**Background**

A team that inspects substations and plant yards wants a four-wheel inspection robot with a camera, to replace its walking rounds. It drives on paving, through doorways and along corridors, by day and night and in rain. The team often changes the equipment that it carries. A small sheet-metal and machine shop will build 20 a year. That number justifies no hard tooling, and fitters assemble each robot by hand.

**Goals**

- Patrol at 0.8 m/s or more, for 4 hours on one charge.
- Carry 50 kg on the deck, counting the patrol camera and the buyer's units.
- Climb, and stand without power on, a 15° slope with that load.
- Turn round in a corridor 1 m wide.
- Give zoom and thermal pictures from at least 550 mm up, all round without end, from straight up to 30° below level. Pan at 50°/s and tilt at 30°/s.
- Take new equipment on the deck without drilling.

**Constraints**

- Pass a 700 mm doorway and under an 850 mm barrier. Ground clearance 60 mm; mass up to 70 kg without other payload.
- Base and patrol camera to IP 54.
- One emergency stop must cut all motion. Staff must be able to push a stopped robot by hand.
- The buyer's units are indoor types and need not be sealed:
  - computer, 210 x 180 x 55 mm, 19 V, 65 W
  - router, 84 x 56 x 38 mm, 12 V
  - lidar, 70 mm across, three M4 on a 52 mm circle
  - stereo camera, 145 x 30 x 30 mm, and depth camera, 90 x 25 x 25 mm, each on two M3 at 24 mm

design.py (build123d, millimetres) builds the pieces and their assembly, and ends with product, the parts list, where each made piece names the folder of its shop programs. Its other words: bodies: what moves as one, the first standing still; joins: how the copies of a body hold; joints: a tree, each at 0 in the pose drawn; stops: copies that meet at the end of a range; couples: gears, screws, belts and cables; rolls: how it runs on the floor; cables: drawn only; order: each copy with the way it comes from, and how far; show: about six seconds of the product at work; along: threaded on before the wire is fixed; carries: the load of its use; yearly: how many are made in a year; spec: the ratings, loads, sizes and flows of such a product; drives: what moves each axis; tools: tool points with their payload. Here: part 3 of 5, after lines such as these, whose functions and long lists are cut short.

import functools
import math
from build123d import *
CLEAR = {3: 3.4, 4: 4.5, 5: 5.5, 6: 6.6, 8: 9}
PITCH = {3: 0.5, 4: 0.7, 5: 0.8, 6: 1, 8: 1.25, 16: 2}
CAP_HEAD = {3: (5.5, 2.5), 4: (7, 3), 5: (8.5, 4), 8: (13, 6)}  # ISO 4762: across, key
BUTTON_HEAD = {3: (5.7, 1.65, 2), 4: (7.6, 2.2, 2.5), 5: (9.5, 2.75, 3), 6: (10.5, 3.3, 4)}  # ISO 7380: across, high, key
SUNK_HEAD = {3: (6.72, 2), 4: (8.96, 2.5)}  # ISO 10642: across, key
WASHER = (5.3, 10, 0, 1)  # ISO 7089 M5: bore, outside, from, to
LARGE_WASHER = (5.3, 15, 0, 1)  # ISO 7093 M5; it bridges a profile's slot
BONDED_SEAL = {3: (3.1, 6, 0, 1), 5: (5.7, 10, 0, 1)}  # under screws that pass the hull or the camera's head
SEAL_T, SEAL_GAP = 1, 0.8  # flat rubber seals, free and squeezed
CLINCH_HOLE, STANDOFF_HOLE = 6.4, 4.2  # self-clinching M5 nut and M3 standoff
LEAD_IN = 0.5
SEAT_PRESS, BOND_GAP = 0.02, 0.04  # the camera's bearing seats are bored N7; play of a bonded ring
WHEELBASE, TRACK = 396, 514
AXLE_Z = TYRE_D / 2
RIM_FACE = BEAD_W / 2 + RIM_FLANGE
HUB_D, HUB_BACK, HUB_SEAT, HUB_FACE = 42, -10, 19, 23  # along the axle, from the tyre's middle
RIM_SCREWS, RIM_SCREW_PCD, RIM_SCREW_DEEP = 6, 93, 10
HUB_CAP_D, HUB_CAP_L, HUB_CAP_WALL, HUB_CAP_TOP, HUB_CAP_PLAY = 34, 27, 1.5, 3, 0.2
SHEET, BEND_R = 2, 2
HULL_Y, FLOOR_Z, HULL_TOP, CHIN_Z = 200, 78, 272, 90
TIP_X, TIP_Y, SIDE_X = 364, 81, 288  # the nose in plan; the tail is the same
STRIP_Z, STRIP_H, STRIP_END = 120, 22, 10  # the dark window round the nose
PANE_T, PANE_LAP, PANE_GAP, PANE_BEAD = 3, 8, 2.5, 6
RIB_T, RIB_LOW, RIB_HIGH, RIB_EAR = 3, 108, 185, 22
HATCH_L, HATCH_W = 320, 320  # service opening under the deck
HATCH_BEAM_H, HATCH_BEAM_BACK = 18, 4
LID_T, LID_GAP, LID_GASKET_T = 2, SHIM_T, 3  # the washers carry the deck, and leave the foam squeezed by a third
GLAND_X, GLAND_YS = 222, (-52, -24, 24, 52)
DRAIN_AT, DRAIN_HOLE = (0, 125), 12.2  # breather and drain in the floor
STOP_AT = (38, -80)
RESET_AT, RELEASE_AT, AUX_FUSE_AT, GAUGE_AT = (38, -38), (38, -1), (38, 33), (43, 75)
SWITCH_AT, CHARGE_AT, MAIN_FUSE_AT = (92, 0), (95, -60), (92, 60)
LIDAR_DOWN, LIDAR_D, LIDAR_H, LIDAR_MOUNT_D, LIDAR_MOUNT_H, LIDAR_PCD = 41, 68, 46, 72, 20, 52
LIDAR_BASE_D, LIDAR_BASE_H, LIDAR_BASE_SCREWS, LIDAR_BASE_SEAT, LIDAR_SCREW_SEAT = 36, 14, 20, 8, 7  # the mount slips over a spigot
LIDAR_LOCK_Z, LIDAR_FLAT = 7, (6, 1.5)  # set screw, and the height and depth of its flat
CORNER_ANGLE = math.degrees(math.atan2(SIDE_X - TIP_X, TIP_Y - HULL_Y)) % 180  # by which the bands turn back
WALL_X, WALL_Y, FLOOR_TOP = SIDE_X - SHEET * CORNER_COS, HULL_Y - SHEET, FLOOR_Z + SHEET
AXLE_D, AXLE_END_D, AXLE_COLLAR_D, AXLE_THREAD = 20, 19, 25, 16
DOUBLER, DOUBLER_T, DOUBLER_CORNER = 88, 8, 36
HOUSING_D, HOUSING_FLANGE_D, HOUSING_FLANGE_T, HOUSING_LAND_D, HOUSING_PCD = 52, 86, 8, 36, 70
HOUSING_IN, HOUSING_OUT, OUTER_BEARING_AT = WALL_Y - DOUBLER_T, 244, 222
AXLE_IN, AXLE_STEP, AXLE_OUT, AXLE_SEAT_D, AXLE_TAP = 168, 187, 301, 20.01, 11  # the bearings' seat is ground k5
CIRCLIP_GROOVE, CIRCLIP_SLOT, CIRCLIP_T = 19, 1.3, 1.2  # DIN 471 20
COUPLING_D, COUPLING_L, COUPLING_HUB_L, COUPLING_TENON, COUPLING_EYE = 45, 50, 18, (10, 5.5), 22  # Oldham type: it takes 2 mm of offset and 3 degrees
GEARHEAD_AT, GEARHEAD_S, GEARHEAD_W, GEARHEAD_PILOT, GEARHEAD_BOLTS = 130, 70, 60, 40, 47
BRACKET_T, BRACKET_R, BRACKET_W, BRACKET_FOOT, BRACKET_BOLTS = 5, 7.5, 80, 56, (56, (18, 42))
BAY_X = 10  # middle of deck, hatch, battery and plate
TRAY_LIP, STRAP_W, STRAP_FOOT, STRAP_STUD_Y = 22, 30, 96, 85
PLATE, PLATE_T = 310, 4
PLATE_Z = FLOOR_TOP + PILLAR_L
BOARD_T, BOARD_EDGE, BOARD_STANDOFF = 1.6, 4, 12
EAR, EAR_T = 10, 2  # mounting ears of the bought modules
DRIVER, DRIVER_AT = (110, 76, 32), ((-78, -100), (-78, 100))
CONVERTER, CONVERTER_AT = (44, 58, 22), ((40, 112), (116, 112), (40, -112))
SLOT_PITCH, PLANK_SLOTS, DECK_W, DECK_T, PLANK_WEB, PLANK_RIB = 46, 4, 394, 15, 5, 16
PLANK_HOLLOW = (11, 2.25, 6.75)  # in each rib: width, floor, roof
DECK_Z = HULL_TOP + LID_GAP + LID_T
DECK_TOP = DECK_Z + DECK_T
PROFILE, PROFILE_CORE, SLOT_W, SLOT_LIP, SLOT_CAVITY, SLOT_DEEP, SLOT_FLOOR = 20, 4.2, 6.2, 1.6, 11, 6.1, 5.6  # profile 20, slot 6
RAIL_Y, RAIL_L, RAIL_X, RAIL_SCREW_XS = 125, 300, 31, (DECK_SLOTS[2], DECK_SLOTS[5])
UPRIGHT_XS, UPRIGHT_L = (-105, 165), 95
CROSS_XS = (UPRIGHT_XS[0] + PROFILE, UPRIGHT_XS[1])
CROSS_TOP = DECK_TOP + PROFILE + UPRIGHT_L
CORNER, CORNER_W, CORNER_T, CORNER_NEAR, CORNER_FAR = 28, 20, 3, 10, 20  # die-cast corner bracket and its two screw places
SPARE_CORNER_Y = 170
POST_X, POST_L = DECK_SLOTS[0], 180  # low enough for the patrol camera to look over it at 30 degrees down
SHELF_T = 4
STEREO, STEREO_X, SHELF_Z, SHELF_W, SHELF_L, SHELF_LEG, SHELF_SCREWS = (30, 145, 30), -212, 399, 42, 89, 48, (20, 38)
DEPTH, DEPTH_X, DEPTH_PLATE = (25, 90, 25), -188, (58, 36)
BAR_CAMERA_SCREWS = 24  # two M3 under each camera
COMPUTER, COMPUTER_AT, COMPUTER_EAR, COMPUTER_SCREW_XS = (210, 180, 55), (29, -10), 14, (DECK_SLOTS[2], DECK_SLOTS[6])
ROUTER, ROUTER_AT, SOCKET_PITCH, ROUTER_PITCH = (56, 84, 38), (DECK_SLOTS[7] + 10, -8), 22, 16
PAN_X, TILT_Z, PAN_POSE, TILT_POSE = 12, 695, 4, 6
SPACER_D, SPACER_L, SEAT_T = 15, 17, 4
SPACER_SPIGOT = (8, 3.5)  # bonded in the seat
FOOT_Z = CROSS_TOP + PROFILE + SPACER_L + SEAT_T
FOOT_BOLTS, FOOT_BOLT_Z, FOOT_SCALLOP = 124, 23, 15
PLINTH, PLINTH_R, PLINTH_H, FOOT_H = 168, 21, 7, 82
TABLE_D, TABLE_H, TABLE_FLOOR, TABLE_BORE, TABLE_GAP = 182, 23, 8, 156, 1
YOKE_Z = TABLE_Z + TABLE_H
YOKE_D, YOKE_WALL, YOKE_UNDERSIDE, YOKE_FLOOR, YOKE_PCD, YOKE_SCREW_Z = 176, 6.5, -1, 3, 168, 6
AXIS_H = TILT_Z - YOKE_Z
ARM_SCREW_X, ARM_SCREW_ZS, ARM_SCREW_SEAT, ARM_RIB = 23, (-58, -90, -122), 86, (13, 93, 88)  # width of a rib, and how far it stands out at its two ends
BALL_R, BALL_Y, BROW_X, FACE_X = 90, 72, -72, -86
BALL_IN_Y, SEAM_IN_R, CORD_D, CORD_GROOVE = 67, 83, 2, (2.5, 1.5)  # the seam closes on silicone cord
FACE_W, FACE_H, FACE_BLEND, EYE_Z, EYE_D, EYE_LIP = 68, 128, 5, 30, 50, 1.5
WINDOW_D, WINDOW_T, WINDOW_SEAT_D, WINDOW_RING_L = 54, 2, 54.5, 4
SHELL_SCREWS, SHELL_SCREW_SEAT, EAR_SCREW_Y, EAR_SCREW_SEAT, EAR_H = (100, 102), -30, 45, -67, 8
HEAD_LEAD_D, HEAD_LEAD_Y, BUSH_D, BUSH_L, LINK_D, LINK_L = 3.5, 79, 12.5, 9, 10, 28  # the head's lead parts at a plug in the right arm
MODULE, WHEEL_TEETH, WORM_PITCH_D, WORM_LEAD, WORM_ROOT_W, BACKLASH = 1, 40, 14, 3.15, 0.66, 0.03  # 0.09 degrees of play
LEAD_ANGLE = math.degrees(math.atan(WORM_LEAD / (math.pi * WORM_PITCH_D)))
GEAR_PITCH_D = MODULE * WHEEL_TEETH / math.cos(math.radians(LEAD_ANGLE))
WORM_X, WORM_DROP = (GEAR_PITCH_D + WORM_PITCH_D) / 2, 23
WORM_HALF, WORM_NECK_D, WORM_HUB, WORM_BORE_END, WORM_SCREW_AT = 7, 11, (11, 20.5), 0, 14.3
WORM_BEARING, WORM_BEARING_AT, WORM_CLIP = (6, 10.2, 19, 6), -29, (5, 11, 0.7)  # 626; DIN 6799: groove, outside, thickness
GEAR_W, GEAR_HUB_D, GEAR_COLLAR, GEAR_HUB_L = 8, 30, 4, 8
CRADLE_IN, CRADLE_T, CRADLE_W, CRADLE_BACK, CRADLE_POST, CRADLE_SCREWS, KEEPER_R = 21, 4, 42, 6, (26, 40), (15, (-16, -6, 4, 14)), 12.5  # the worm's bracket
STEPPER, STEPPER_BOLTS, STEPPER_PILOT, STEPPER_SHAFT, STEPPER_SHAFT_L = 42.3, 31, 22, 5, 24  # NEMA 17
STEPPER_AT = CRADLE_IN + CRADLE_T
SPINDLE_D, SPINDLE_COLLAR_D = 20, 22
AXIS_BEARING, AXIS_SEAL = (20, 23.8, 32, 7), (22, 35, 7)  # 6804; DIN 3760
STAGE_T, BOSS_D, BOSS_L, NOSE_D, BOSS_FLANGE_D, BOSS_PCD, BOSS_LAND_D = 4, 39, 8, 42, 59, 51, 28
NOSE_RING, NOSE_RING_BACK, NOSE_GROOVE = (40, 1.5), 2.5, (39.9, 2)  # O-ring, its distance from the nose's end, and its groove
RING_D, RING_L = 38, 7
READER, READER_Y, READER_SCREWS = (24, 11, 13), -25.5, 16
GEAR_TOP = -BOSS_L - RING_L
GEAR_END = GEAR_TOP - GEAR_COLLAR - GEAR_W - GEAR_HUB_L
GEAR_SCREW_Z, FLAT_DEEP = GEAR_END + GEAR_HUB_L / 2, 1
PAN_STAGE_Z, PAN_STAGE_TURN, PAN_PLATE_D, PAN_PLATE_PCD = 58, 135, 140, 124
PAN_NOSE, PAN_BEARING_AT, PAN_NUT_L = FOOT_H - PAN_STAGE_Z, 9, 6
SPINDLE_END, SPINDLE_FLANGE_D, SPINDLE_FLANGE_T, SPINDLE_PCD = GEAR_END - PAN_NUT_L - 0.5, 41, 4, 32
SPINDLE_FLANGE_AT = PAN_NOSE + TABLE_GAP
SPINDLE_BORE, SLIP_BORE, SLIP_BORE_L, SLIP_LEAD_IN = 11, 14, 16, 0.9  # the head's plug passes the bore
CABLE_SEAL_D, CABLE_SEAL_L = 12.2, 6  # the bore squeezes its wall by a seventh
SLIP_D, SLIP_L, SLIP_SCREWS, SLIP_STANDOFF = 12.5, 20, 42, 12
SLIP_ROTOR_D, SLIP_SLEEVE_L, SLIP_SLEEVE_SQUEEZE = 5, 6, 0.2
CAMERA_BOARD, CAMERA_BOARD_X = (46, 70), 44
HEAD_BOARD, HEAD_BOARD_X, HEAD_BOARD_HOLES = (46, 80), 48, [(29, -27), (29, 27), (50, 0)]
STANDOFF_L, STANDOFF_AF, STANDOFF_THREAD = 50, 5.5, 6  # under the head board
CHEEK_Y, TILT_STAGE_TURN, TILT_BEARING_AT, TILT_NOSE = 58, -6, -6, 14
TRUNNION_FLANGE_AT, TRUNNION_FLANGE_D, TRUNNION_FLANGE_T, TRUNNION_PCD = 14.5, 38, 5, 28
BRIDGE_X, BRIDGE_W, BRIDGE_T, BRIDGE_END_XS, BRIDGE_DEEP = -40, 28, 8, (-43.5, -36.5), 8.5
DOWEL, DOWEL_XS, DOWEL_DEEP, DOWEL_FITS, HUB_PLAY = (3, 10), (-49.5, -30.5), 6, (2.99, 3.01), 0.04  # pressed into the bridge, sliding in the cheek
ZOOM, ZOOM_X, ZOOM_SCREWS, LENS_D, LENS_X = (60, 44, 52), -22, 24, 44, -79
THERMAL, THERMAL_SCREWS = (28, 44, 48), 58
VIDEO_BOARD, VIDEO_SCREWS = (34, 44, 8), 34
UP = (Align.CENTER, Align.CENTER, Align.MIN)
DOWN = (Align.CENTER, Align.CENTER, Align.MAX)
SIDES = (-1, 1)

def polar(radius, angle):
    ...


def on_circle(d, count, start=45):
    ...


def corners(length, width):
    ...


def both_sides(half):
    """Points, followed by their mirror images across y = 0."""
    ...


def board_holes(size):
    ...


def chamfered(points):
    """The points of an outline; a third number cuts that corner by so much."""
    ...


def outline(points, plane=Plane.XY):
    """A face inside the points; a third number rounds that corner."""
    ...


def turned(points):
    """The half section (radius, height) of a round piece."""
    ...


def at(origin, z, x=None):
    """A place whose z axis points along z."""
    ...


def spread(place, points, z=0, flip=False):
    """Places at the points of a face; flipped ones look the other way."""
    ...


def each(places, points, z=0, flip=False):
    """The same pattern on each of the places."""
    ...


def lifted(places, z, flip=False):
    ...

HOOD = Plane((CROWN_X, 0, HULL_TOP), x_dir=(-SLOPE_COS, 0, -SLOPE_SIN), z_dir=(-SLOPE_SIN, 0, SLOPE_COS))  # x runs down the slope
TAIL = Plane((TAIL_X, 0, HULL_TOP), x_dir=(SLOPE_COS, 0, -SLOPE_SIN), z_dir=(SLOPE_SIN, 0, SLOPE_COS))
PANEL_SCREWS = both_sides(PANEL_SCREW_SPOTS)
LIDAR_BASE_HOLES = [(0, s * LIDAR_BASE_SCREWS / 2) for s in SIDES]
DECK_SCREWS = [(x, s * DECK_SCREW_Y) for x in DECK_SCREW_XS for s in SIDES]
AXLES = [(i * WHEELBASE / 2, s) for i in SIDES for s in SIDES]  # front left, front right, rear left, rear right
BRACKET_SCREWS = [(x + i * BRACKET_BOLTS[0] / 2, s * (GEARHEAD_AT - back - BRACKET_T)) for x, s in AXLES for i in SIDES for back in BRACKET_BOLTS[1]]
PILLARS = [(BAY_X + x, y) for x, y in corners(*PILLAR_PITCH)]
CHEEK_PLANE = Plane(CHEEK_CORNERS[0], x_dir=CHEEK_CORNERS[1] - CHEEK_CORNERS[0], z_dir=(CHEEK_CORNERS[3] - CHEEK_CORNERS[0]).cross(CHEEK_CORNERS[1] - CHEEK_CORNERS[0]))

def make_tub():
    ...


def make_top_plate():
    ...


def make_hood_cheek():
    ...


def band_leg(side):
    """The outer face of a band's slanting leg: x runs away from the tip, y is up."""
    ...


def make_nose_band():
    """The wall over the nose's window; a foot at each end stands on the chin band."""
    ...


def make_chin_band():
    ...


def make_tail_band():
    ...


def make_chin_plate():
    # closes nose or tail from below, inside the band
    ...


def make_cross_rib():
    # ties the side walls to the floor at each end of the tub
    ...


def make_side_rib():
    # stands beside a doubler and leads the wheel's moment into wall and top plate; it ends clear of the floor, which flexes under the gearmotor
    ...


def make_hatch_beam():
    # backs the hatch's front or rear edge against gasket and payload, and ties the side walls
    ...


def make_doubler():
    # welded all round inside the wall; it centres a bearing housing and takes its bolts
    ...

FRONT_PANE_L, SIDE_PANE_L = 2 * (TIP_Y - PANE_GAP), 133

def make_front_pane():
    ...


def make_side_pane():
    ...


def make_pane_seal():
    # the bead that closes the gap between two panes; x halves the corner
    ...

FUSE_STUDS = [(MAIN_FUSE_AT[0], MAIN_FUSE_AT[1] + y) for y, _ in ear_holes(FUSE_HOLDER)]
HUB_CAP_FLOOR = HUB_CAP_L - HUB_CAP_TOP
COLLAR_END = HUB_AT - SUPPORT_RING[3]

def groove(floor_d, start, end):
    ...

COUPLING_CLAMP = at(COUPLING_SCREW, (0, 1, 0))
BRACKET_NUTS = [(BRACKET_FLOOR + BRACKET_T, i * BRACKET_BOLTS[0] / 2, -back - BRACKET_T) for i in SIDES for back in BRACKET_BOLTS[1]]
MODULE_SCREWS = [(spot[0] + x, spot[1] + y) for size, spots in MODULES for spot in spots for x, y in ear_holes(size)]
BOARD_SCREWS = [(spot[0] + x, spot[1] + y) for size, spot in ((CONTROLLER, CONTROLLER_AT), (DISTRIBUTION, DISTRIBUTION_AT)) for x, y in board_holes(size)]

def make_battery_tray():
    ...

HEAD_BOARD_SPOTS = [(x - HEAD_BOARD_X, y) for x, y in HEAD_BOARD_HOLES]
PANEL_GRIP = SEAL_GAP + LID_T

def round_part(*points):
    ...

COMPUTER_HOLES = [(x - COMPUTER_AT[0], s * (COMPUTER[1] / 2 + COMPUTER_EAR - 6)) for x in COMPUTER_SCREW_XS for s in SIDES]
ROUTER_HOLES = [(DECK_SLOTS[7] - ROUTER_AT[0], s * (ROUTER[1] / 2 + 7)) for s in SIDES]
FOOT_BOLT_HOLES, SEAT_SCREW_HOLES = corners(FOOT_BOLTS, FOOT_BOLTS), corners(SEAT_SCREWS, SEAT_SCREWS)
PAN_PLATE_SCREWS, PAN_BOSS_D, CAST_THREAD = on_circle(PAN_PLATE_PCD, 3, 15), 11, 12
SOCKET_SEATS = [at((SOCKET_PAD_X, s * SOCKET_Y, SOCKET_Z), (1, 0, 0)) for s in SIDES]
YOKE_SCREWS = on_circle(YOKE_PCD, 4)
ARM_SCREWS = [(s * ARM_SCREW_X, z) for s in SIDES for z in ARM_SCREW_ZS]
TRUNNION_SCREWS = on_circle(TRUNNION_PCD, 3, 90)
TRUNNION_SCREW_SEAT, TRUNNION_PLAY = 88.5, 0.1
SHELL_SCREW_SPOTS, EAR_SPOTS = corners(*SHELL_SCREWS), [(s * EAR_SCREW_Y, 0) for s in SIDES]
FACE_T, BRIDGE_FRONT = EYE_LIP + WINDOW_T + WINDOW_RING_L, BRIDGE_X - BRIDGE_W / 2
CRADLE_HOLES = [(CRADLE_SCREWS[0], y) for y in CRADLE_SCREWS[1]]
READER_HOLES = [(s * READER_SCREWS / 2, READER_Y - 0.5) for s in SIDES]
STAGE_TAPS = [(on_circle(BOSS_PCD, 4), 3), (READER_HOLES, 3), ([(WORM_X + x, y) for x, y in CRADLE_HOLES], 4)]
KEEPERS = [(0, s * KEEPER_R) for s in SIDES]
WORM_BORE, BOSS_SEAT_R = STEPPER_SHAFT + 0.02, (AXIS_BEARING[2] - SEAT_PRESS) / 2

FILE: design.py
def gear_outline():
    """Involute teeth of 20 degrees; one of them stands on +x."""
    pitch_r = GEAR_PITCH_D / 2
    base_r, root_r, tip_r = pitch_r * math.cos(math.radians(20)), pitch_r - 1.25 * MODULE, pitch_r + MODULE

    def half(radius):
        slant = math.acos(min(base_r / radius, 1))
        return 90 / WHEEL_TEETH + math.degrees(math.tan(math.radians(20)) - math.radians(20) - math.tan(slant) + slant - BACKLASH / 2 / pitch_r)

    with BuildSketch() as teeth:
        with BuildLine():
            for k in range(WHEEL_TEETH):
                a, step = 360 * k / WHEEL_TEETH, 360 / WHEEL_TEETH
                for s in SIDES:
                    ThreePointArc(*[polar(r, a + s * half(r)) for r in (root_r, pitch_r, tip_r)])
                Line(polar(tip_r, a - half(tip_r)), polar(tip_r, a + half(tip_r)))
                Line(polar(root_r, a + half(root_r)), polar(root_r, a + step - half(root_r)))
        make_face()
    return teeth.sketch


GEAR_FACES = (GEAR_END + GEAR_HUB_L, GEAR_TOP - GEAR_COLLAR)
GEAR_BORE = SPINDLE_D + 0.03
GEAR_INSIDE = [(GEAR_BORE / 2, GEAR_TOP, LEAD_IN), (GEAR_BORE / 2, GEAR_END, LEAD_IN)]


def make_worm_wheel():
    twist = math.degrees(GEAR_W / 2 * math.tan(math.radians(LEAD_ANGLE)) / (GEAR_PITCH_D / 2))
    with BuildPart() as wheel:
        loft([Location((0, 0, z), (0, 0, s * twist)) * gear_outline() for s, z in zip(SIDES, GEAR_FACES)], ruled=True)
        revolve(turned([(0, GEAR_END), (GEAR_HUB_D / 2, GEAR_END, LEAD_IN), (GEAR_HUB_D / 2, GEAR_TOP, LEAD_IN), (0, GEAR_TOP)]), Axis.Z)
        Hole(GEAR_BORE / 2)
        chamfer(wheel.edges().filter_by(lambda e: e.is_closed and e.radius < GEAR_BORE / 2 + 0.1), LEAD_IN)
        with Locations(at((GEAR_HUB_D / 2, 0, GEAR_SCREW_Z), (1, 0, 0))):
            Hole(4 / 2, GEAR_HUB_D / 2)
    return wheel.part


CRADLE_PLAN = [(CRADLE_W / 2, STEPPER_AT), (-CRADLE_W / 2, STEPPER_AT), (-CRADLE_W / 2, CRADLE_IN), (-CRADLE_BACK, CRADLE_IN, 6.5), (-CRADLE_BACK, -CRADLE_IN, 6.5),
               (-CRADLE_POST[0] / 2, -CRADLE_IN), (-CRADLE_POST[0] / 2, WORM_BEARING_AT), (CRADLE_W / 2, WORM_BEARING_AT)]
WORM_SEAT_D = WORM_BEARING[2] - 0.01  # K7; two button heads keep the ring against its shoulder
CRADLE_H, CRADLE_CHAMFER, CRADLE_SLACK, WORM_PASSAGE = WORM_DROP + CRADLE_W / 2, 3, 5, 16


def make_worm_bracket():
    """Its back is z = 0; the worm lies along y at z = -WORM_DROP, with the motor at +y."""
    post = at((0, WORM_BEARING_AT, -WORM_DROP), (0, -1, 0), (1, 0, 0))
    with BuildPart() as bracket:
        extrude(outline(CRADLE_PLAN), -CRADLE_T)
        with Locations((0, STEPPER_AT, 0)):
            Box(CRADLE_W, CRADLE_T, CRADLE_H, align=(Align.CENTER, Align.MAX, Align.MAX))
        with Locations((0, WORM_BEARING_AT, 0)):
            Box(CRADLE_POST[0], -CRADLE_IN - WORM_BEARING_AT, CRADLE_POST[1], align=(Align.CENTER, Align.MIN, Align.MAX))
        chamfer(bracket.edges().filter_by(Axis.Y).group_by(Axis.Z)[0], CRADLE_CHAMFER)
        with Locations(*CRADLE_HOLES):  # wide enough to set the backlash
            Hole(CRADLE_SLACK / 2)
        with Locations(at((0, STEPPER_AT, -WORM_DROP), (0, 1, 0), (1, 0, 0))):
            Hole(STEPPER_PILOT / 2 + 0.1, CRADLE_T)
            with Locations(*corners(STEPPER_BOLTS, STEPPER_BOLTS)):
                Hole(CLEAR[3] / 2, CRADLE_T)
        with Locations(post):
            CounterBoreHole(WORM_PASSAGE / 2, WORM_SEAT_D / 2, WORM_BEARING[3], 9)
            with Locations(*KEEPERS):
                Hole(4 / 2, 9)
    return bracket.part


def make_stepper(length):
    """NEMA 17; the flange is z = 0."""
    with BuildPart() as motor:
        Box(STEPPER, STEPPER, length, align=DOWN)
        chamfer(motor.edges().filter_by(Axis.Z), 4.5)
        Cylinder(STEPPER_PILOT / 2, 2, align=UP)
        with Locations((0, 0, 2)):
            Hole(STEPPER_SHAFT / 2 + 0.05, 16)
        with Locations(*corners(STEPPER_BOLTS, STEPPER_BOLTS)):
            Hole(3 / 2, 4.5)
        with Locations((STEPPER / 2, 0, -length)):  # keyed socket, toward the stage's axis
            Box(10, 16, 7, align=UP)
    return motor.part


def make_stepper_shaft():
    with BuildPart() as shaft:
        revolve(turned([(0, -13.9), (STEPPER_SHAFT / 2, -13.9), (STEPPER_SHAFT / 2, STEPPER_SHAFT_L, 0.3), (0, STEPPER_SHAFT_L)]), Axis.Z)
        with Locations((STEPPER_SHAFT / 2 - 0.5, 0, STEPPER_SHAFT_L)):
            Box(2, STEPPER_SHAFT, 15, align=(Align.MIN, Align.CENTER, Align.MAX), mode=Mode.SUBTRACT)
    return shaft.part


def make_encoder_ring():
    bore = (SPINDLE_D + BOND_GAP) / 2
    return round_part((bore, GEAR_TOP), (RING_D / 2, GEAR_TOP), (RING_D / 2, -BOSS_L - 1), (11.5, -BOSS_L - 1), (11.5, -BOSS_L), (bore, -BOSS_L))


def make_encoder_reader():
    with BuildPart() as reader:
        with Locations((0, READER_Y)):
            Box(*READER, align=DOWN)
        with Locations(*READER_HOLES):
            Hole(CLEAR[3] / 2)
    return reader.part


def boss_outside(nose):
    return [(BOSS_D / 2, -BOSS_L, LEAD_IN), (BOSS_D / 2, STAGE_T), (BOSS_FLANGE_D / 2, STAGE_T, 0.3), (BOSS_FLANGE_D / 2, 2 * STAGE_T, 0.3), (NOSE_D / 2, 2 * STAGE_T), (NOSE_D / 2, nose, LEAD_IN)]


def boss_inside(nose, bearing):
    """From the nose inward: the seats of seal and bearing."""
    step = nose - 0.5 - AXIS_SEAL[2]
    return [(AXIS_SEAL[1] / 2, nose, LEAD_IN), (AXIS_SEAL[1] / 2, step), (BOSS_SEAT_R, step, 0.3), (BOSS_SEAT_R, bearing), (BOSS_LAND_D / 2, bearing)]


PAN_LOWER_SEAT = [(BOSS_LAND_D / 2, AXIS_BEARING[3] - BOSS_L), (BOSS_SEAT_R, AXIS_BEARING[3] - BOSS_L), (BOSS_SEAT_R, -BOSS_L, LEAD_IN)]


def nose_groove(nose):
    return nose - NOSE_RING_BACK - NOSE_GROOVE[1] / 2, nose - NOSE_RING_BACK + NOSE_GROOVE[1] / 2


def boss(section, nose):
    with BuildPart() as housing:
        revolve(turned(section), Axis.Z)
        revolve(groove(NOSE_GROOVE[0], *nose_groove(nose)), Axis.Z, mode=Mode.SUBTRACT)
        with Locations(*spread(Location(), on_circle(BOSS_PCD, 4), 2 * STAGE_T)):
            CounterSinkHole(CLEAR[3] / 2, SUNK_HEAD[3][0] / 2 + 0.1, STAGE_T, 90)
    return housing.part


def make_pan_housing():
    return boss(boss_outside(PAN_NOSE) + boss_inside(PAN_NOSE, PAN_BEARING_AT) + PAN_LOWER_SEAT, PAN_NOSE)


def make_tilt_hub():
    return boss(boss_outside(TILT_NOSE) + boss_inside(TILT_NOSE, TILT_BEARING_AT) + [(BOSS_LAND_D / 2, -BOSS_L)], TILT_NOSE)


def shaft_outside(end, bearing, flange_at, flange_d, flange_t):
    shoulder = bearing + AXIS_BEARING[3]
    return [(SPINDLE_D / 2, end, 0.7), (SPINDLE_D / 2, shoulder), (SPINDLE_COLLAR_D / 2, shoulder, 0.4), (SPINDLE_COLLAR_D / 2, flange_at), (flange_d / 2, flange_at, 0.3), (flange_d / 2, flange_at + flange_t, LEAD_IN)]


SPINDLE_OUTSIDE = shaft_outside(SPINDLE_END, PAN_BEARING_AT, SPINDLE_FLANGE_AT, SPINDLE_FLANGE_D - 0.06, SPINDLE_FLANGE_T)
SPINDLE_INSIDE = [(SPINDLE_BORE / 2, SPINDLE_FLANGE_AT + SPINDLE_FLANGE_T, LEAD_IN), (SPINDLE_BORE / 2, SPINDLE_END + SLIP_BORE_L + SLIP_LEAD_IN), (SLIP_BORE / 2, SPINDLE_END + SLIP_BORE_L), (SLIP_BORE / 2, SPINDLE_END)]
SPINDLE_RELIEF_D, SPINDLE_RELIEF = 18.5, (GEAR_END - 0.5, GEAR_END + 1.2)
FLAT_L, IDLE_END = 5, -BOSS_L - 2


def shaft(section, screws, screw_d, geared, relief=False):
    with BuildPart() as part:
        revolve(turned(section), Axis.Z)
        with Locations(*screws):
            Hole(screw_d / 2)
        if geared:  # flat for the wheel's set screw
            with Locations((SPINDLE_D / 2 - FLAT_DEEP, 0, GEAR_SCREW_Z)):
                Box(2 * FLAT_DEEP, SPINDLE_D, FLAT_L, align=(Align.MIN, Align.CENTER, Align.CENTER), mode=Mode.SUBTRACT)
        if relief:
            revolve(groove(SPINDLE_RELIEF_D, *SPINDLE_RELIEF), Axis.Z, mode=Mode.SUBTRACT)
    return part.part


def make_pan_spindle():
    return shaft(SPINDLE_OUTSIDE + SPINDLE_INSIDE, on_circle(SPINDLE_PCD, 4), 4, True, True)


def trunnion_outside(end):
    return shaft_outside(end, TILT_BEARING_AT, TRUNNION_FLANGE_AT, TRUNNION_FLANGE_D, TRUNNION_FLANGE_T)


TRUNNION_END, CABLE_MOUTH = TRUNNION_FLANGE_AT + TRUNNION_FLANGE_T, 1.5
DRIVE_TRUNNION = trunnion_outside(GEAR_END) + [(0, TRUNNION_END), (0, GEAR_END)]
CABLE_TRUNNION = trunnion_outside(IDLE_END) + [(SPINDLE_BORE / 2, TRUNNION_END, CABLE_MOUTH), (SPINDLE_BORE / 2, IDLE_END, CABLE_MOUTH)]


def make_drive_trunnion():
    return shaft(DRIVE_TRUNNION, TRUNNION_SCREWS, 3, True)


def make_cable_trunnion():
    return shaft(CABLE_TRUNNION, TRUNNION_SCREWS, 3, False)


def make_cable_seal():
    """Slit along its length, and put round the lead once its plug has passed the bore."""
    return make_sleeve(HEAD_LEAD_D, CABLE_SEAL_D, 0, CABLE_SEAL_L)


BEARING_SPACER_L = PAN_BEARING_AT + BOSS_L - AXIS_BEARING[3]
BEARING_SPACER_OUTSIDE = [(AXIS_BEARING[1] / 2, 0, 0.3), (AXIS_BEARING[1] / 2, BEARING_SPACER_L, 0.3)]
BEARING_SPACER_INSIDE = [(SPINDLE_D / 2 + 0.05, BEARING_SPACER_L), (SPINDLE_D / 2 + 0.05, 0)]


def make_bearing_spacer():
    """Between the pan bearings' inner rings, so that the spindle's nut can be drawn tight without loading the balls."""
    return round_part(*BEARING_SPACER_OUTSIDE, *BEARING_SPACER_INSIDE)


def make_spindle_nut():
    """Slotted round nut M20 x 1, DIN 981 KM4."""
    with BuildPart() as nut:
        revolve(turned([(SPINDLE_D / 2, 0), (16, 0), (16, PAN_NUT_L, 1.5), (SPINDLE_D / 2, PAN_NUT_L)]), Axis.Z)
        with PolarLocations(16, 4):
            Box(4, 4, 3 * PAN_NUT_L, mode=Mode.SUBTRACT)
    return nut.part


def stage_taps(turn):
    return [([tuple(Vector(spot).rotate(Axis.Z, turn))[:2] for spot in spots], d) for spots, d in STAGE_TAPS]


def stage_holes(turn, play):
    """What a plate needs to carry a stage: the seat of its housing and ten tapped holes."""
    with BuildSketch() as holes:
        Circle((BOSS_D + play) / 2)
        for spots, d in stage_taps(turn):
            with Locations(*spots):
                Circle(d / 2)
    return holes.sketch


def make_pan_plate():
    with BuildPart() as plate:
        Cylinder(PAN_PLATE_D / 2, STAGE_T, align=UP)
        extrude(stage_holes(PAN_STAGE_TURN, 0.3), STAGE_T, mode=Mode.SUBTRACT)
        with Locations(*PAN_PLATE_SCREWS):
            Hole(CLEAR[4] / 2)
    return plate.part


def make_head_cheek():
    """The hub's seat is bored and the dowels' holes are reamed in one holding, which puts both tilt bearings in line."""
    with BuildPart() as cheek:
        extrude(outline(both_sides([(55, 12, 6), (44, 27, 10), (26, 34, 10), (-20, 34, 10), (BRIDGE_FRONT, 9, 4)])), STAGE_T)
        extrude(stage_holes(TILT_STAGE_TURN, HUB_PLAY), STAGE_T, mode=Mode.SUBTRACT)
        for spots, d in (([(x, 0) for x in BRIDGE_END_XS], CLEAR[3]), ([(x, 0) for x in DOWEL_XS], DOWEL_FITS[1]), (HEAD_BOARD_HOLES, 3)):
            with Locations(*spots):
                Hole(d / 2)
    return cheek.part


ZOOM_HOLES = [(BRIDGE_X, s * ZOOM_SCREWS / 2) for s in SIDES]
THERMAL_HOLES = [(BRIDGE_X, s * THERMAL_SCREWS / 2) for s in SIDES]


def make_camera_bridge():
    """Joins the two cheeks; the zoom block hangs under it and the thermal core stands on it."""
    with BuildPart() as bridge:
        with Locations((BRIDGE_X, 0)):
            Box(BRIDGE_W, 2 * CHEEK_Y, BRIDGE_T)
        with Locations((0, 0, BRIDGE_T / 2)):
            with Locations(*ZOOM_HOLES):
                CounterSinkHole(CLEAR[3] / 2, SUNK_HEAD[3][0] / 2 + 0.1, counter_sink_angle=90)
            with Locations(*THERMAL_HOLES):
                Hole(3 / 2)
        with Locations(*[at((x, s * CHEEK_Y, 0), (0, s, 0)) for x in BRIDGE_END_XS for s in SIDES], *[at((BRIDGE_FRONT, s * EAR_SCREW_Y, 0), (-1, 0, 0)) for s in SIDES]):
            Hole(3 / 2, BRIDGE_DEEP)
        with Locations(*[at((x, s * CHEEK_Y, 0), (0, s, 0)) for x in DOWEL_XS for s in SIDES]):
            Hole(DOWEL_FITS[0] / 2, DOWEL_DEEP + 1)
    return bridge.part


ZOOM_BACK = at((ZOOM_X + ZOOM[0] / 2, 0, -EYE_Z), (1, 0, 0), (0, 1, 0))
VIDEO_HOLES = [(0, s * VIDEO_SCREWS / 2) for s in SIDES]

def make_zoom_block():
    with BuildPart() as block:
        with Locations((ZOOM_X, 0, -BRIDGE_T / 2)):
            Box(*ZOOM, align=DOWN)
        chamfer(block.edges().filter_by(Axis.X).group_by(Axis.Z)[0], 6)
        with Locations(at((LENS_X, 0, -EYE_Z), (1, 0, 0))):
            Cylinder(LENS_D / 2 - 0.5, ZOOM_X - LENS_X, align=UP)
        with Locations(*spread(Location(), ZOOM_HOLES, -BRIDGE_T / 2), *spread(ZOOM_BACK, VIDEO_HOLES)):
            Hole(3 / 2, 6)
    return block.part


def make_thermal_core():
    with BuildPart() as core:
        with Locations((BRIDGE_X, 0, BRIDGE_T / 2)):
            Box(*THERMAL, align=UP)
            Box(12, THERMAL_SCREWS + 9, EAR_T, align=UP)
        with Locations(at((LENS_X, 0, EYE_Z), (1, 0, 0))):
            Cylinder(LENS_D / 2 - 2, BRIDGE_X - LENS_X, align=UP)
        with Locations(*THERMAL_HOLES):
            Hole(CLEAR[3] / 2)
    return core.part


def make_video_board():
    with BuildPart() as card:
        Box(VIDEO_BOARD[0], VIDEO_BOARD[1], 4, align=UP)
        Box(VIDEO_BOARD[0] - 4, VIDEO_SCREWS - 9, VIDEO_BOARD[2], align=UP)  # chips and sockets
        with Locations(*VIDEO_HOLES):
            Hole(CLEAR[3] / 2)
    return card.part


WINDOW_RING_OUTSIDE = [(WINDOW_D / 2 + 0.2, 0, 0.3), (WINDOW_D / 2 + 0.2, WINDOW_RING_L, 0.3)]
WINDOW_RING_INSIDE = [(EYE_D / 2 - 1, WINDOW_RING_L, 0.3), (EYE_D / 2 - 1, 0)]


def make_window_ring():
    return round_part(*WINDOW_RING_OUTSIDE, *WINDOW_RING_INSIDE)


def make_daylight_sensor():
    return round_part((0, 0), (2.5, 0), (2.5, 5.5), (0, 5.5))


SLIP_HOLES = [(0, s * SLIP_SCREWS / 2) for s in SIDES]
SLIP_Z, SLIP_FLANGE_T, SLIP_ROTOR_L = SLIP_STANDOFF - SEAT_T, 2, 10
SLIP_TOP = SLIP_FLANGE_T + SLIP_L + SLIP_ROTOR_L
CAMERA_BOARD_HOLES = [(CAMERA_BOARD_X + x, y) for x, y in board_holes(CAMERA_BOARD)]


def make_slip_ring():
    with BuildPart() as stator:
        with BuildSketch():
            SlotCenterToCenter(SLIP_SCREWS, SLIP_D + 1, rotation=90)
            with Locations(*SLIP_HOLES):
                Circle(CLEAR[3] / 2, mode=Mode.SUBTRACT)
        extrude(amount=SLIP_FLANGE_T)
        Cylinder(SLIP_D / 2, SLIP_FLANGE_T + SLIP_L, align=UP)
        with Locations((0, 0, SLIP_FLANGE_T + SLIP_L)):
            Hole(SLIP_ROTOR_D / 2 + 0.03, SLIP_L - 4)
    return stator.part


def make_slip_ring_rotor():
    return round_part((0, SLIP_FLANGE_T + 4.1), (SLIP_ROTOR_D / 2, SLIP_FLANGE_T + 4.1), (SLIP_ROTOR_D / 2, SLIP_TOP, LEAD_IN), (0, SLIP_TOP))


def make_slip_ring_sleeve():
    """Turns the rotor with the spindle, gives where the two are out of line, and pulls out with the camera's seat."""
    return make_sleeve(SLIP_ROTOR_D - SLIP_SLEEVE_SQUEEZE, SPINDLE_BORE + SLIP_SLEEVE_SQUEEZE, SLIP_TOP - SLIP_SLEEVE_L, SLIP_TOP)


def make_camera_seat():
    with BuildPart() as seat:
        with BuildSketch():
            RectangleRounded(PLINTH, PLINTH, PLINTH_R)
            for spots, d in ((FOOT_BOLT_HOLES, SPACER_SPIGOT[0] + 0.2), (SEAT_SCREW_HOLES, CLEAR[4]), (SLIP_HOLES + CAMERA_BOARD_HOLES, STANDOFF_HOLE)):
                with Locations(*spots):
                    Circle(d / 2, mode=Mode.SUBTRACT)
        extrude(amount=SEAT_T)
    return seat.part


SPACER_END = SPACER_L + SPACER_SPIGOT[1]
SPACER_SECTION = [(SPACER_D / 2, 0, LEAD_IN), (SPACER_D / 2, SPACER_L, LEAD_IN), (SPACER_SPIGOT[0] / 2, SPACER_L), (SPACER_SPIGOT[0] / 2, SPACER_END, 0.3), (CLEAR[5] / 2, SPACER_END), (CLEAR[5] / 2, 0)]


def make_camera_spacer():
    return round_part(*SPACER_SECTION)


# ---------------------------------------------------------------- standard parts
def screw(d, length, head, key):
    """A socket screw; head is the half section of its head, from the shank outward and up."""
    tip, top = min(0.12 * d, 0.6), head[-1][1]
    with BuildPart() as part:
        revolve(turned([(0, -length), (d / 2, -length, tip), *head, (0, top)]), Axis.Z)
        with BuildSketch(Plane.XY.offset(top)):
            RegularPolygon(key / 2, 6, major_radius=False)
        extrude(amount=-0.4 * d, mode=Mode.SUBTRACT)
    return part.part


@functools.cache
def make_cap_screw(d, length):
    across, key = CAP_HEAD[d]
    return screw(d, length, [(d / 2, 0), (across / 2, 0), (across / 2, d, 0.1 * d)], key)


@functools.cache
def make_button_screw(d, length):
    across, high, key = BUTTON_HEAD[d]
    return screw(d, length, [(d / 2, 0), (across / 2, 0), (across / 2, 0.15 * high), (0.42 * across, 0.55 * high), (0.62 * key, high)], key)


def make_sunk_screw(d, length):
    across, key = SUNK_HEAD[d]
    return screw(d, length, [(d / 2, (d - across) / 2), (across / 2, 0)], key)


def make_set_screw(d, length):
    return screw(d, length, [(d / 2, 0)], d / 2)


def make_nut(d, flats, high, collar=0.0):
    """A hexagon nut; collar is the height of a nylon insert's collar."""
    with BuildPart() as nut:
        with BuildSketch():
            RegularPolygon(flats / 2, 6, major_radius=False)
        extrude(amount=high)
        if collar:
            Cylinder(0.47 * flats, high + collar, align=UP)
        Hole(d / 2)
    return nut.part


def make_sleeve(bore, outside, start, end):
    return round_part((bore / 2, start), (outside / 2, start), (outside / 2, end), (bore / 2, end))


def make_clinch_nut():
    """Closed at its end, so that the screws of deck, tail panel and lidar let no water in."""
    return round_part((2.5, -1.4), (CLINCH_HOLE / 2, -1.4), (CLINCH_HOLE / 2, 0), (4.35, 0), (4.35, 2.2), (3.2, 2.2), (3.2, 11.2, 0.5), (0, 11.2), (0, 8), (2.5, 8))


def make_bracket_nut():
    return round_part((2.5, -0.9), (CLINCH_HOLE / 2, -0.9), (CLINCH_HOLE / 2, 0), (4.35, 0), (4.35, 2), (2.5, 2))


def make_stud(d):
    return round_part((0, 0), (d / 2, 0), (d / 2, 12, 0.12 * d), (0, 12))


def make_dowel(d, length):
    return round_part((0, 0), (d / 2, 0, 0.1 * d), (d / 2, length, 0.1 * d), (0, length))


def make_o_ring(bore, cord):
    with BuildPart() as ring:
        Torus((bore + cord) / 2, cord / 2)
    return ring.part


def make_standoff():
    """Hexagon standoff M3; its stud points to -z."""
    with BuildPart() as standoff:
        Cylinder(0.59 * STANDOFF_AF, STANDOFF_L, align=UP)
        chamfer(standoff.edges().filter_by(GeomType.CIRCLE), 0.08 * STANDOFF_AF)  # turned ends, which cut the hexagon's corners
        with BuildSketch():
            RegularPolygon(STANDOFF_AF / 2, 6, major_radius=False, rotation=30)
        extrude(amount=STANDOFF_L, mode=Mode.INTERSECT)
        with Locations((0, 0, STANDOFF_L)):
            Cylinder(3 / 2, STANDOFF_THREAD, align=DOWN, mode=Mode.SUBTRACT)
        Cylinder(3 / 2 - 0.65 * PITCH[3], 1.5 * PITCH[3], align=DOWN)  # undercut
        with Locations((0, 0, -1.5 * PITCH[3])):
            Cylinder(3 / 2, STANDOFF_THREAD - 1.5 * PITCH[3], align=DOWN)  # stud
        chamfer(standoff.edges().group_by(Axis.Z)[0], 0.6 * PITCH[3])
    return standoff.part


def make_inner_ring(bearing):
    return make_sleeve(bearing[0], bearing[1], 0, bearing[3])


def make_outer_ring(bearing):
    return round_part((bearing[1] / 2 + 0.3, 0), (bearing[2] / 2, 0, 0.3), (bearing[2] / 2, bearing[3], 0.3), (bearing[1] / 2 + 0.3, bearing[3]))


def make_lip_seal(seal):
    """DIN 3760 A; the air side is z = 0."""
    r, out, w = seal[0] / 2, seal[1] / 2, seal[2]
    return round_part((r + 1.5, 0), (out, 0, 0.5), (out, w, 0.5), (out - 2, w), (out - 2, 2), (r + 2.5, 2), (r + 2.5, w - 0.5), (r + 1.3, w - 0.5), (r, 0.72 * w), (r + 1.4, 2))


def make_key(key):
    with BuildPart() as part:
        with BuildSketch():
            SlotOverall(key[1], key[0])
        extrude(amount=key[0])
    return part.part


def make_circlip():
    with BuildPart() as ring:
        with BuildSketch():
            with Locations((0, 0.5)):
                Circle(CIRCLIP_GROOVE / 2 + 2.1)
            with Locations((-3.8, -11), (3.8, -11)):
                Circle(2)
                Circle(1, mode=Mode.SUBTRACT)
            Circle(CIRCLIP_GROOVE / 2, mode=Mode.SUBTRACT)
            Rectangle(3.6, AXLE_D, align=(Align.CENTER, Align.MAX), mode=Mode.SUBTRACT)
        extrude(amount=CIRCLIP_T)
    return ring.part


def make_e_clip():
    with BuildPart() as clip:
        Cylinder(WORM_CLIP[1] / 2, WORM_CLIP[2], align=UP)
        Hole(WORM_CLIP[0] / 2)
        Box(WORM_CLIP[1], 0.82 * WORM_CLIP[0], 2, align=(Align.MIN, Align.CENTER, Align.CENTER), mode=Mode.SUBTRACT)
    return clip.part


def make_hammer_nut():
    """For slot 6, M5; its shoulders bear on the lips at z = 0 and the slot runs along x. A spring leaf keeps it where it is put."""
    with BuildPart() as nut:
        extrude(outline(chamfered([(-5, 0), (-5, -3.1, 1), (5, -3.1, 1), (5, 0)]), Plane.YZ), 2.9, both=True)
        extrude(outline([(2.9, 5, 2.6), (-2.9, 5), (-2.9, -5, 2.6), (2.9, -5)]), -3.1, mode=Mode.INTERSECT)
        extrude(outline([(2.9, 2.9, 2.6), (-2.9, 2.9), (-2.9, -2.9, 2.6), (2.9, -2.9)]), 1.3)
        Hole(5 / 2)
        floor = SLOT_LIP - SLOT_DEEP
        extrude(outline([(2.7, -2.9), (2.7, -2.5), (5.5, floor + 0.3), (5.5, floor)], Plane.XZ), 1.5, both=True)
    return nut.part


# ---------------------------------------------------------------- where things stand
ENDS = [Location(), Rot(0, 0, 180)]  # nose, tail
HUBS = [at((x, 0, AXLE_Z), (0, s, 0), (0, 0, 1)) for x, s in AXLES]  # z runs outward from the middle plane, x is up
WHEELS = [hub * Pos(0, 0, TRACK / 2) for hub in HUBS]
LEFT = [Vector(v.X, -v.Y, v.Z) for v in (CHEEK_PLANE.origin, -CHEEK_PLANE.z_dir, CHEEK_PLANE.x_dir)]
CHEEKS = [CHEEK_PLANE.location, at(*LEFT) * Pos(0, 0, -SHEET)]  # the left one is the same blank, turned over
SIDE_PANES = [band_leg(s).location * Pos(PANE_GAP + SIDE_PANE_L / 2, STRIP_Z + STRIP_H / 2, s * (SHEET + PANE_T / 2) - PANE_T / 2) for s in SIDES]
PANE_SEALS = [Location((-TIP_X, s * TIP_Y, STRIP_Z - PANE_LAP), (0, 0, -s * CORNER_ANGLE / 2)) for s in SIDES]
SIDE_RIBS = [at((x - math.copysign(DOUBLER + RIB_T, x) / 2, s * WALL_Y, 0), (-s, 0, 0), (0, -s, 0)) * Pos(0, 0, -RIB_T / 2) for x, s in AXLES]
LIDAR_PLACE = HOOD.location * Pos(LIDAR_DOWN, 0)
RAIL_Z, TOP_RAIL_Z = DECK_TOP + PROFILE / 2, CROSS_TOP + PROFILE / 2
TOP_RAIL_Y = FOOT_BOLTS / 2
POST_TOP = DECK_TOP + POST_L
SHELF_PLACE = Pos(POST_X - PROFILE / 2, 0, SHELF_Z)
X, Y, Z = Vector(1, 0, 0), Vector(0, 1, 0), Vector(0, 0, 1)

FOOT = Pos(PAN_X, 0, FOOT_Z)
YOKE = Pos(PAN_X, 0, YOKE_Z) * Rot(0, 0, PAN_POSE)
TABLE = YOKE * Pos(0, 0, -TABLE_H)
ARMS = [YOKE * at((0, 0, AXIS_H), (0, s, 0), (-s, 0, 0)) for s in SIDES]  # z runs outward along the tilt axis, y is up
HEAD = YOKE * Pos(0, 0, AXIS_H) * Rot(0, TILT_POSE, 0)
HEAD_CARD = HEAD * at((HEAD_BOARD_X, CHEEK_Y - STANDOFF_L - BOARD_T, 0), Y, X)
HEAD_LINK = YOKE * Pos(0, HEAD_LEAD_Y, YOKE_FLOOR)
CORDS = [HEAD * at((CORD_GROOVE[1] - CORD_D / 2, 0, 0), X, s * Y) for s in SIDES]
EYES = [HEAD * at((FACE_X + EYE_LIP, 0, s * EYE_Z), X) for s in SIDES]


def lying(x, y, z, way):
    """A profile that lies along the way."""
    return at((x, y, z), way, Z.cross(way))


ORIGIN = [Location()]
DRIVES = [hub * Pos(0, 0, GEARHEAD_AT) for hub in HUBS]
GEARMOTORS = [drive * Rot(0, 0, 180 * (x * s > 0)) for drive, (x, s) in zip(DRIVES, AXLES)]  # the motors point to the middle
COUPLINGS = [hub * Pos(0, 0, AXLE_STEP) * Rot(180, 0, 0) for hub in HUBS]
MOTOR_HUB_TURN = Rot(0, 0, -90)  # its tenon lies across the axle's, and its screw's head faces up
MOTOR_HUBS = [hub * Pos(0, 0, AXLE_STEP - COUPLING_L) * MOTOR_HUB_TURN for hub in HUBS]
PANEL = TAIL.location * Pos(0, 0, LID_GAP)
STOP, RESET, RELEASE, AUX_FUSE, GAUGE, CHARGE = spread(PANEL, [STOP_AT, RESET_AT, RELEASE_AT, AUX_FUSE_AT, GAUGE_AT, CHARGE_AT], LID_T + SEAL_GAP)
SWITCH, MAIN_FUSE = PANEL * Pos(*SWITCH_AT, -SEAL_GAP), PANEL * at(MAIN_FUSE_AT, -Z, Y)
DRAIN = at((*DRAIN_AT, FLOOR_Z - SEAL_GAP), -Z)
PLATE_TOP, BOARD_Z = PLATE_Z + PLATE_T, PLATE_Z + BOARD_STANDOFF
CAMERA_SOCKETS = [FOOT * seat * Pos(0, 0, SEAL_GAP) for seat in SOCKET_SEATS]  # power on the left, network on the right
BAR_CAMERAS = [Pos(STEREO_X, 0, SHELF_Z), Pos(DEPTH_X, 0, POST_TOP + SHELF_T)]

# Corner brackets: the leg along x is screwed on first, near the corner.
HALF = PROFILE / 2
CORNERS = ([at((x - i * HALF, s * RAIL_Y, RAIL_Z + HALF), -i * X, Z) for i, x in zip(SIDES, UPRIGHT_XS) for s in SIDES]  # feet of the uprights
           + [at((CROSS_XS[0] - HALF, s * RAIL_Y, CROSS_TOP - PROFILE), -Z, X) for s in SIDES]  # under the front cross member
           + [at((CROSS_XS[1], s * (RAIL_Y - HALF), CROSS_TOP - PROFILE), -Z, -s * Y) for s in SIDES]  # under the rear one
           + [at((x, s * (TOP_RAIL_Y - HALF), CROSS_TOP), -s * Y, Z) for s in SIDES for x in CROSS_XS]  # inside the outer top rails
           + [at((POST_X, s * HALF, DECK_TOP), s * Y, Z) for s in SIDES]  # foot of the post
           + [at((UPRIGHT_XS[0], SPARE_CORNER_Y, DECK_TOP), -Y, Z)])  # ready for a further module
ACROSS = (4, 5, 8, 9, 10, 11)  # these lie across the slot of their first member

# Seats on a slot: z stands on the profile's face, x runs along the slot.
NEAR_SEATS = [corner * Location((CORNER_NEAR, 0, 0), (0, 0, 90 * (k in ACROSS))) for k, corner in enumerate(CORNERS[:-1])]
FAR_SEATS = [corner * at((0, 0, CORNER_FAR), X, Z) for corner in CORNERS]
RAIL_SEATS = ([at((x, s * RAIL_Y, DECK_TOP), Z, Y) for s in SIDES for x in RAIL_SCREW_XS] + [at((x, 0, CROSS_TOP), Z, Y) for x in CROSS_XS])
BOX_SEATS = [at((spot[0] + x, spot[1] + y, DECK_TOP), Z, Y) for spot, holes in ((COMPUTER_AT, COMPUTER_HOLES), (ROUTER_AT, ROUTER_HOLES)) for x, y in holes]
SHELF_SEATS = [SHELF_PLACE * at((0, 0, -z), -X, Z) for z in SHELF_SCREWS]
CAMERA_SEATS = [Pos(PAN_X + x, y, TOP_RAIL_Z + HALF) for x, y in FOOT_BOLT_HOLES]

# Pan, tilt, and the idle side of the tilt axis
PAN_BASE = FOOT * Pos(0, 0, PAN_STAGE_Z)
HEAD_CHEEKS = [HEAD * at((0, y, 0), -Y, X) for y in (-CHEEK_Y, CHEEK_Y + STAGE_T)]
STAGES = [PAN_BASE * Rot(0, 0, PAN_STAGE_TURN), HEAD_CHEEKS[0] * Rot(0, 0, TILT_STAGE_TURN), HEAD * at((0, CHEEK_Y, 0), Y, X) * Rot(0, 0, -TILT_STAGE_TURN)]
SHAFTS = [PAN_BASE * Rot(0, 0, PAN_POSE), *lifted(ARMS, CHEEK_Y)]
WHEEL_ANGLES = (PAN_POSE - PAN_STAGE_TURN, TILT_POSE - TILT_STAGE_TURN)  # of each worm wheel on its stage
CRADLES = [stage * Pos(WORM_X, 0) for stage in STAGES[:2]]
WORM_LINES = [cradle * at((0, 0, -WORM_DROP), Y, -X) for cradle in CRADLES]
WORMS = [line * Rot(0, 0, -WHEEL_TEETH * angle % 360) for line, angle in zip(WORM_LINES, WHEEL_ANGLES)]
STEPPERS = lifted(WORM_LINES, STEPPER_AT, True)
NOSES = (PAN_NOSE, TILT_NOSE, TILT_NOSE)
AXIS_BEARINGS = [STAGES[0] * Pos(0, 0, -BOSS_L), STAGES[0] * Pos(0, 0, PAN_BEARING_AT), *lifted(STAGES[1:], TILT_BEARING_AT)]

AT = {  # the place of every copy that is put in along its own z axis
    "Doubler": lifted(HUBS, HOUSING_IN),
    "Clinch nut": each(ORIGIN, DECK_SCREWS, HULL_TOP - SHEET, True) + spread(TAIL.location, PANEL_SCREWS, -SHEET, True) + spread(LIDAR_PLACE, LIDAR_BASE_HOLES, -SHEET, True),
    "Strap stud": each(ORIGIN, [(0, s * STRAP_STUD_Y) for s in SIDES], FLOOR_Z),
    "Strap nut": each(ORIGIN, [(0, s * STRAP_STUD_Y) for s in SIDES], FLOOR_TOP + SHEET),
    "Lidar screw": spread(LIDAR_PLACE, on_circle(LIDAR_PCD, 3, 0), LIDAR_SCREW_SEAT, True),
    "Lidar base screw": spread(LIDAR_PLACE, LIDAR_BASE_HOLES, LIDAR_BASE_SEAT),
    "Lidar set screw": [LIDAR_PLACE * at((LIDAR_FLAT[1] - LIDAR_BASE_D / 2 - 16, 0, LIDAR_LOCK_Z), -X)],
    "Panel shim": spread(TAIL.location, PANEL_SCREWS),
    "Panel screw": spread(PANEL, PANEL_SCREWS, LID_T),
    "Panel seal": lifted([STOP, RESET], -SEAL_T) + [SWITCH],
    "Socket seal": lifted([CHARGE, AUX_FUSE, *CAMERA_SOCKETS, RELEASE], -SEAL_T),
    "Button nut": lifted([RESET], -PANEL_GRIP, True),
    "Fuse stud": spread(PANEL, FUSE_STUDS, LID_T, True),
    "Fuse nut": spread(PANEL, FUSE_STUDS, -EAR_T, True),
    "Gland": each(ORIGIN, [(GLAND_X, y) for y in GLAND_YS], HULL_TOP),
    "Gland nut": each(ORIGIN, [(GLAND_X, y) for y in GLAND_YS], HULL_TOP - SHEET, True),
    "Bracket nut": [drive * at(spot, X) for drive in DRIVES for spot in BRACKET_NUTS],
    "Gearhead screw": each(DRIVES, corners(GEARHEAD_BOLTS, GEARHEAD_BOLTS), BRACKET_T),
    "Coupling screw": [hub * COUPLING_CLAMP for pair in zip(MOTOR_HUBS, COUPLINGS) for hub in pair],
    "Floor seal": each(ORIGIN, BRACKET_SCREWS + PILLARS, FLOOR_Z, True),
    "Housing bolt": each(HUBS, on_circle(HOUSING_PCD, 4), HULL_Y + HOUSING_FLANGE_T),
    "Wheel bearing": [hub * Pos(0, 0, z) for hub in HUBS for z in (HOUSING_IN, OUTER_BEARING_AT)],
    "Rim screw": each(WHEELS, on_circle(RIM_SCREW_PCD, RIM_SCREWS, 0), -RIM_FACE, True),
    "Support ring": lifted(HUBS, COLLAR_END),
    "Wheel washer": lifted(WHEELS, HUB_SEAT),
    "Wheel nut": lifted(WHEELS, HUB_SEAT + 3),
    "Hub cap": lifted(HUBS, AXLE_OUT - HUB_CAP_FLOOR),
    "Hub cap screw": lifted(HUBS, AXLE_OUT + HUB_CAP_TOP),
    "Pillar": each(ORIGIN, PILLARS, FLOOR_TOP),
    "Plate screw": each(ORIGIN, PILLARS, PLATE_TOP),
    "Motor driver": each(ORIGIN, DRIVER_AT, PLATE_TOP),
    "Converter": each(ORIGIN, CONVERTER_AT, PLATE_TOP),
    "Module screw": each(ORIGIN, MODULE_SCREWS, PLATE_TOP + EAR_T),
    "Board standoff": each(ORIGIN, BOARD_SCREWS, PLATE_Z) + spread(FOOT, CAMERA_BOARD_HOLES, -SEAT_T),
    "Deck shim": each(ORIGIN, DECK_SCREWS, HULL_TOP),
    "Deck spacer": each(ORIGIN, DECK_SCREWS, DECK_TOP - PLANK_WEB, True),
    "Post screw": each(ORIGIN, [(POST_X, 0)], DECK_Z + PLANK_HOLLOW[2], True),
    "Deck screw": each(ORIGIN, DECK_SCREWS, DECK_TOP),
    "Hammer nut": lifted(NEAR_SEATS + FAR_SEATS + RAIL_SEATS + BOX_SEATS + SHELF_SEATS + CAMERA_SEATS, -SLOT_LIP),
    "Corner screw": lifted(NEAR_SEATS + FAR_SEATS, CORNER_T),
    "Rail washer": lifted(RAIL_SEATS, PROFILE),
    "Box screw": lifted(BOX_SEATS, CORNER_T),
    "Shelf washer": lifted(SHELF_SEATS, SHELF_T) + [Pos(POST_X, 0, POST_TOP + SHELF_T)],
    "Bar camera screw": each(BAR_CAMERAS, [(0, s * BAR_CAMERA_SCREWS / 2) for s in SIDES], -SHELF_T, True),
    "Foot washer": spread(FOOT, FOOT_BOLT_HOLES, FOOT_BOLT_Z),
    "Seat screw": spread(FOOT, SEAT_SCREW_HOLES, -SEAT_T, True),
    "Slip ring standoff": spread(FOOT, SLIP_HOLES, -SEAT_T),
    "Slip ring screw": spread(FOOT, SLIP_HOLES, SLIP_Z + SLIP_FLANGE_T),
    "Pan plate screw": spread(PAN_BASE, PAN_PLATE_SCREWS, 0, True),
    "Hub screw": each(STAGES, on_circle(BOSS_PCD, 4), 2 * STAGE_T),
    "Axis seal": [stage * Pos(0, 0, nose - 0.5) * Rot(180, 0, 0) for stage, nose in zip(STAGES, NOSES)],
    "Nose ring": [stage * Pos(0, 0, nose - NOSE_RING_BACK) for stage, nose in zip(STAGES, NOSES)],
    "Cable seal": [SHAFTS[0] * Pos(0, 0, SPINDLE_FLANGE_AT - CABLE_SEAL_L), SHAFTS[2]],
    "Reader screw": each(STAGES[:2], READER_HOLES, -READER[2], True),
    "Gear screw": [axis * at((GEAR_HUB_D / 2, 0, GEAR_SCREW_Z), X) for axis in SHAFTS[:2]],
    "Worm screw": [worm * at((STEPPER_SHAFT / 2 - 0.5 + 4, 0, WORM_SCREW_AT), X) for worm in WORMS],
    "Keeper screw": each(WORM_LINES, KEEPERS, WORM_BEARING_AT, True),
    "Stepper screw": each(STEPPERS, corners(STEPPER_BOLTS, STEPPER_BOLTS), CRADLE_T),
    "Cradle screw": each(CRADLES, CRADLE_HOLES, -CRADLE_T, True),
    "Turntable screw": spread(TABLE, on_circle(SPINDLE_PCD, 4), TABLE_FLOOR),
    "Yoke screw": spread(YOKE, YOKE_SCREWS, YOKE_SCREW_Z),
    "Arm screw": each(ARMS, ARM_SCREWS, ARM_SCREW_SEAT),
    "Trunnion screw": each(ARMS, TRUNNION_SCREWS, TRUNNION_SCREW_SEAT),
    "Cheek screw": [HEAD * at((x, s * (CHEEK_Y + STAGE_T), 0), s * Y) for s in SIDES for x in BRIDGE_END_XS],
    "Dowel": [HEAD * at((x, s * (CHEEK_Y - DOWEL_DEEP), 0), s * Y) for s in SIDES for x in DOWEL_XS],
    "Head standoff": [HEAD * at((x, CHEEK_Y, z), -Y) for x, z in HEAD_BOARD_HOLES],
    "Head board screw": spread(HEAD_CARD, HEAD_BOARD_SPOTS, 0, True),
    "Zoom screw": spread(HEAD, ZOOM_HOLES, BRIDGE_T / 2),
    "Thermal screw": spread(HEAD, THERMAL_HOLES, BRIDGE_T / 2 + EAR_T),
    "Video screw": spread(HEAD * ZOOM_BACK, VIDEO_HOLES, 4),
    "Window ring": lifted(EYES, WINDOW_T),
    "Ear screw seal": [HEAD * at((EAR_SCREW_SEAT, y, z), -X) for y, z in EAR_SPOTS],
    "Shell screw seal": [HEAD * at((SHELL_SCREW_SEAT, y, z), -X) for y, z in SHELL_SCREW_SPOTS]}
AT |= {name: lifted(AT[base], z) for name, base, z in (  # screws that stand on something
    ("Board screw", "Board standoff", BOARD_STANDOFF + BOARD_T), ("Floor screw", "Floor seal", BONDED_SEAL[5][3]), ("Rail bolt", "Rail washer", LARGE_WASHER[3]),
    ("Shelf screw", "Shelf washer", WASHER[3]), ("Foot bolt", "Foot washer", WASHER[3]), ("Ear screw", "Ear screw seal", BONDED_SEAL[3][3]),
    ("Shell screw", "Shell screw seal", BONDED_SEAL[3][3]))}


def on_shaft(key, d):
    """The place of a parallel key on an axle."""
    return at((d / 2 - key[2], 0, key[3]), X, Z)


def placed(places, piece):
    return [place * piece for place in places]


if __name__ == "__main__":
    assembly = Compound(children=[
        Location() * make_tub(),  # Tub-1
        Location() * make_top_plate(),  # Top plate-1
        ENDS[0] * make_nose_band(),  # Nose band-1
        ENDS[0] * make_chin_band(),  # Chin band-1
        ENDS[1] * make_tail_band(),  # Tail band-1
        *placed(CHEEKS, make_hood_cheek()),  # Hood cheek
        *placed([end * Pos(0, 0, CHIN_Z) for end in ENDS], make_chin_plate()),  # Chin plate
        *placed([end * at((-WALL_X, 0, 0), X, Y) for end in ENDS], make_cross_rib()),  # Cross rib
        *placed(AT["Doubler"], make_doubler()),  # Doubler
        *placed(SIDE_RIBS, make_side_rib()),  # Side rib
        *placed([at((BAY_X + i * (HATCH_L / 2 + HATCH_BEAM_BACK), 0, HULL_TOP - SHEET), i * X, i * Y) for i in SIDES], make_hatch_beam()),  # Hatch beam
        Pos(BAY_X, 0, FLOOR_TOP) * make_battery_tray(),  # Battery tray-1
        *placed(AT["Clinch nut"], make_clinch_nut()),  # Clinch nut
        *placed(AT["Strap stud"], make_stud(5)),  # Strap stud
        at((SHEET - TIP_X, 0, STRIP_Z + STRIP_H / 2), X, Y) * make_front_pane(),  # Front pane-1
        *placed(SIDE_PANES, make_side_pane()),  # Side pane
        *placed(PANE_SEALS, make_pane_seal()),  # Pane seal
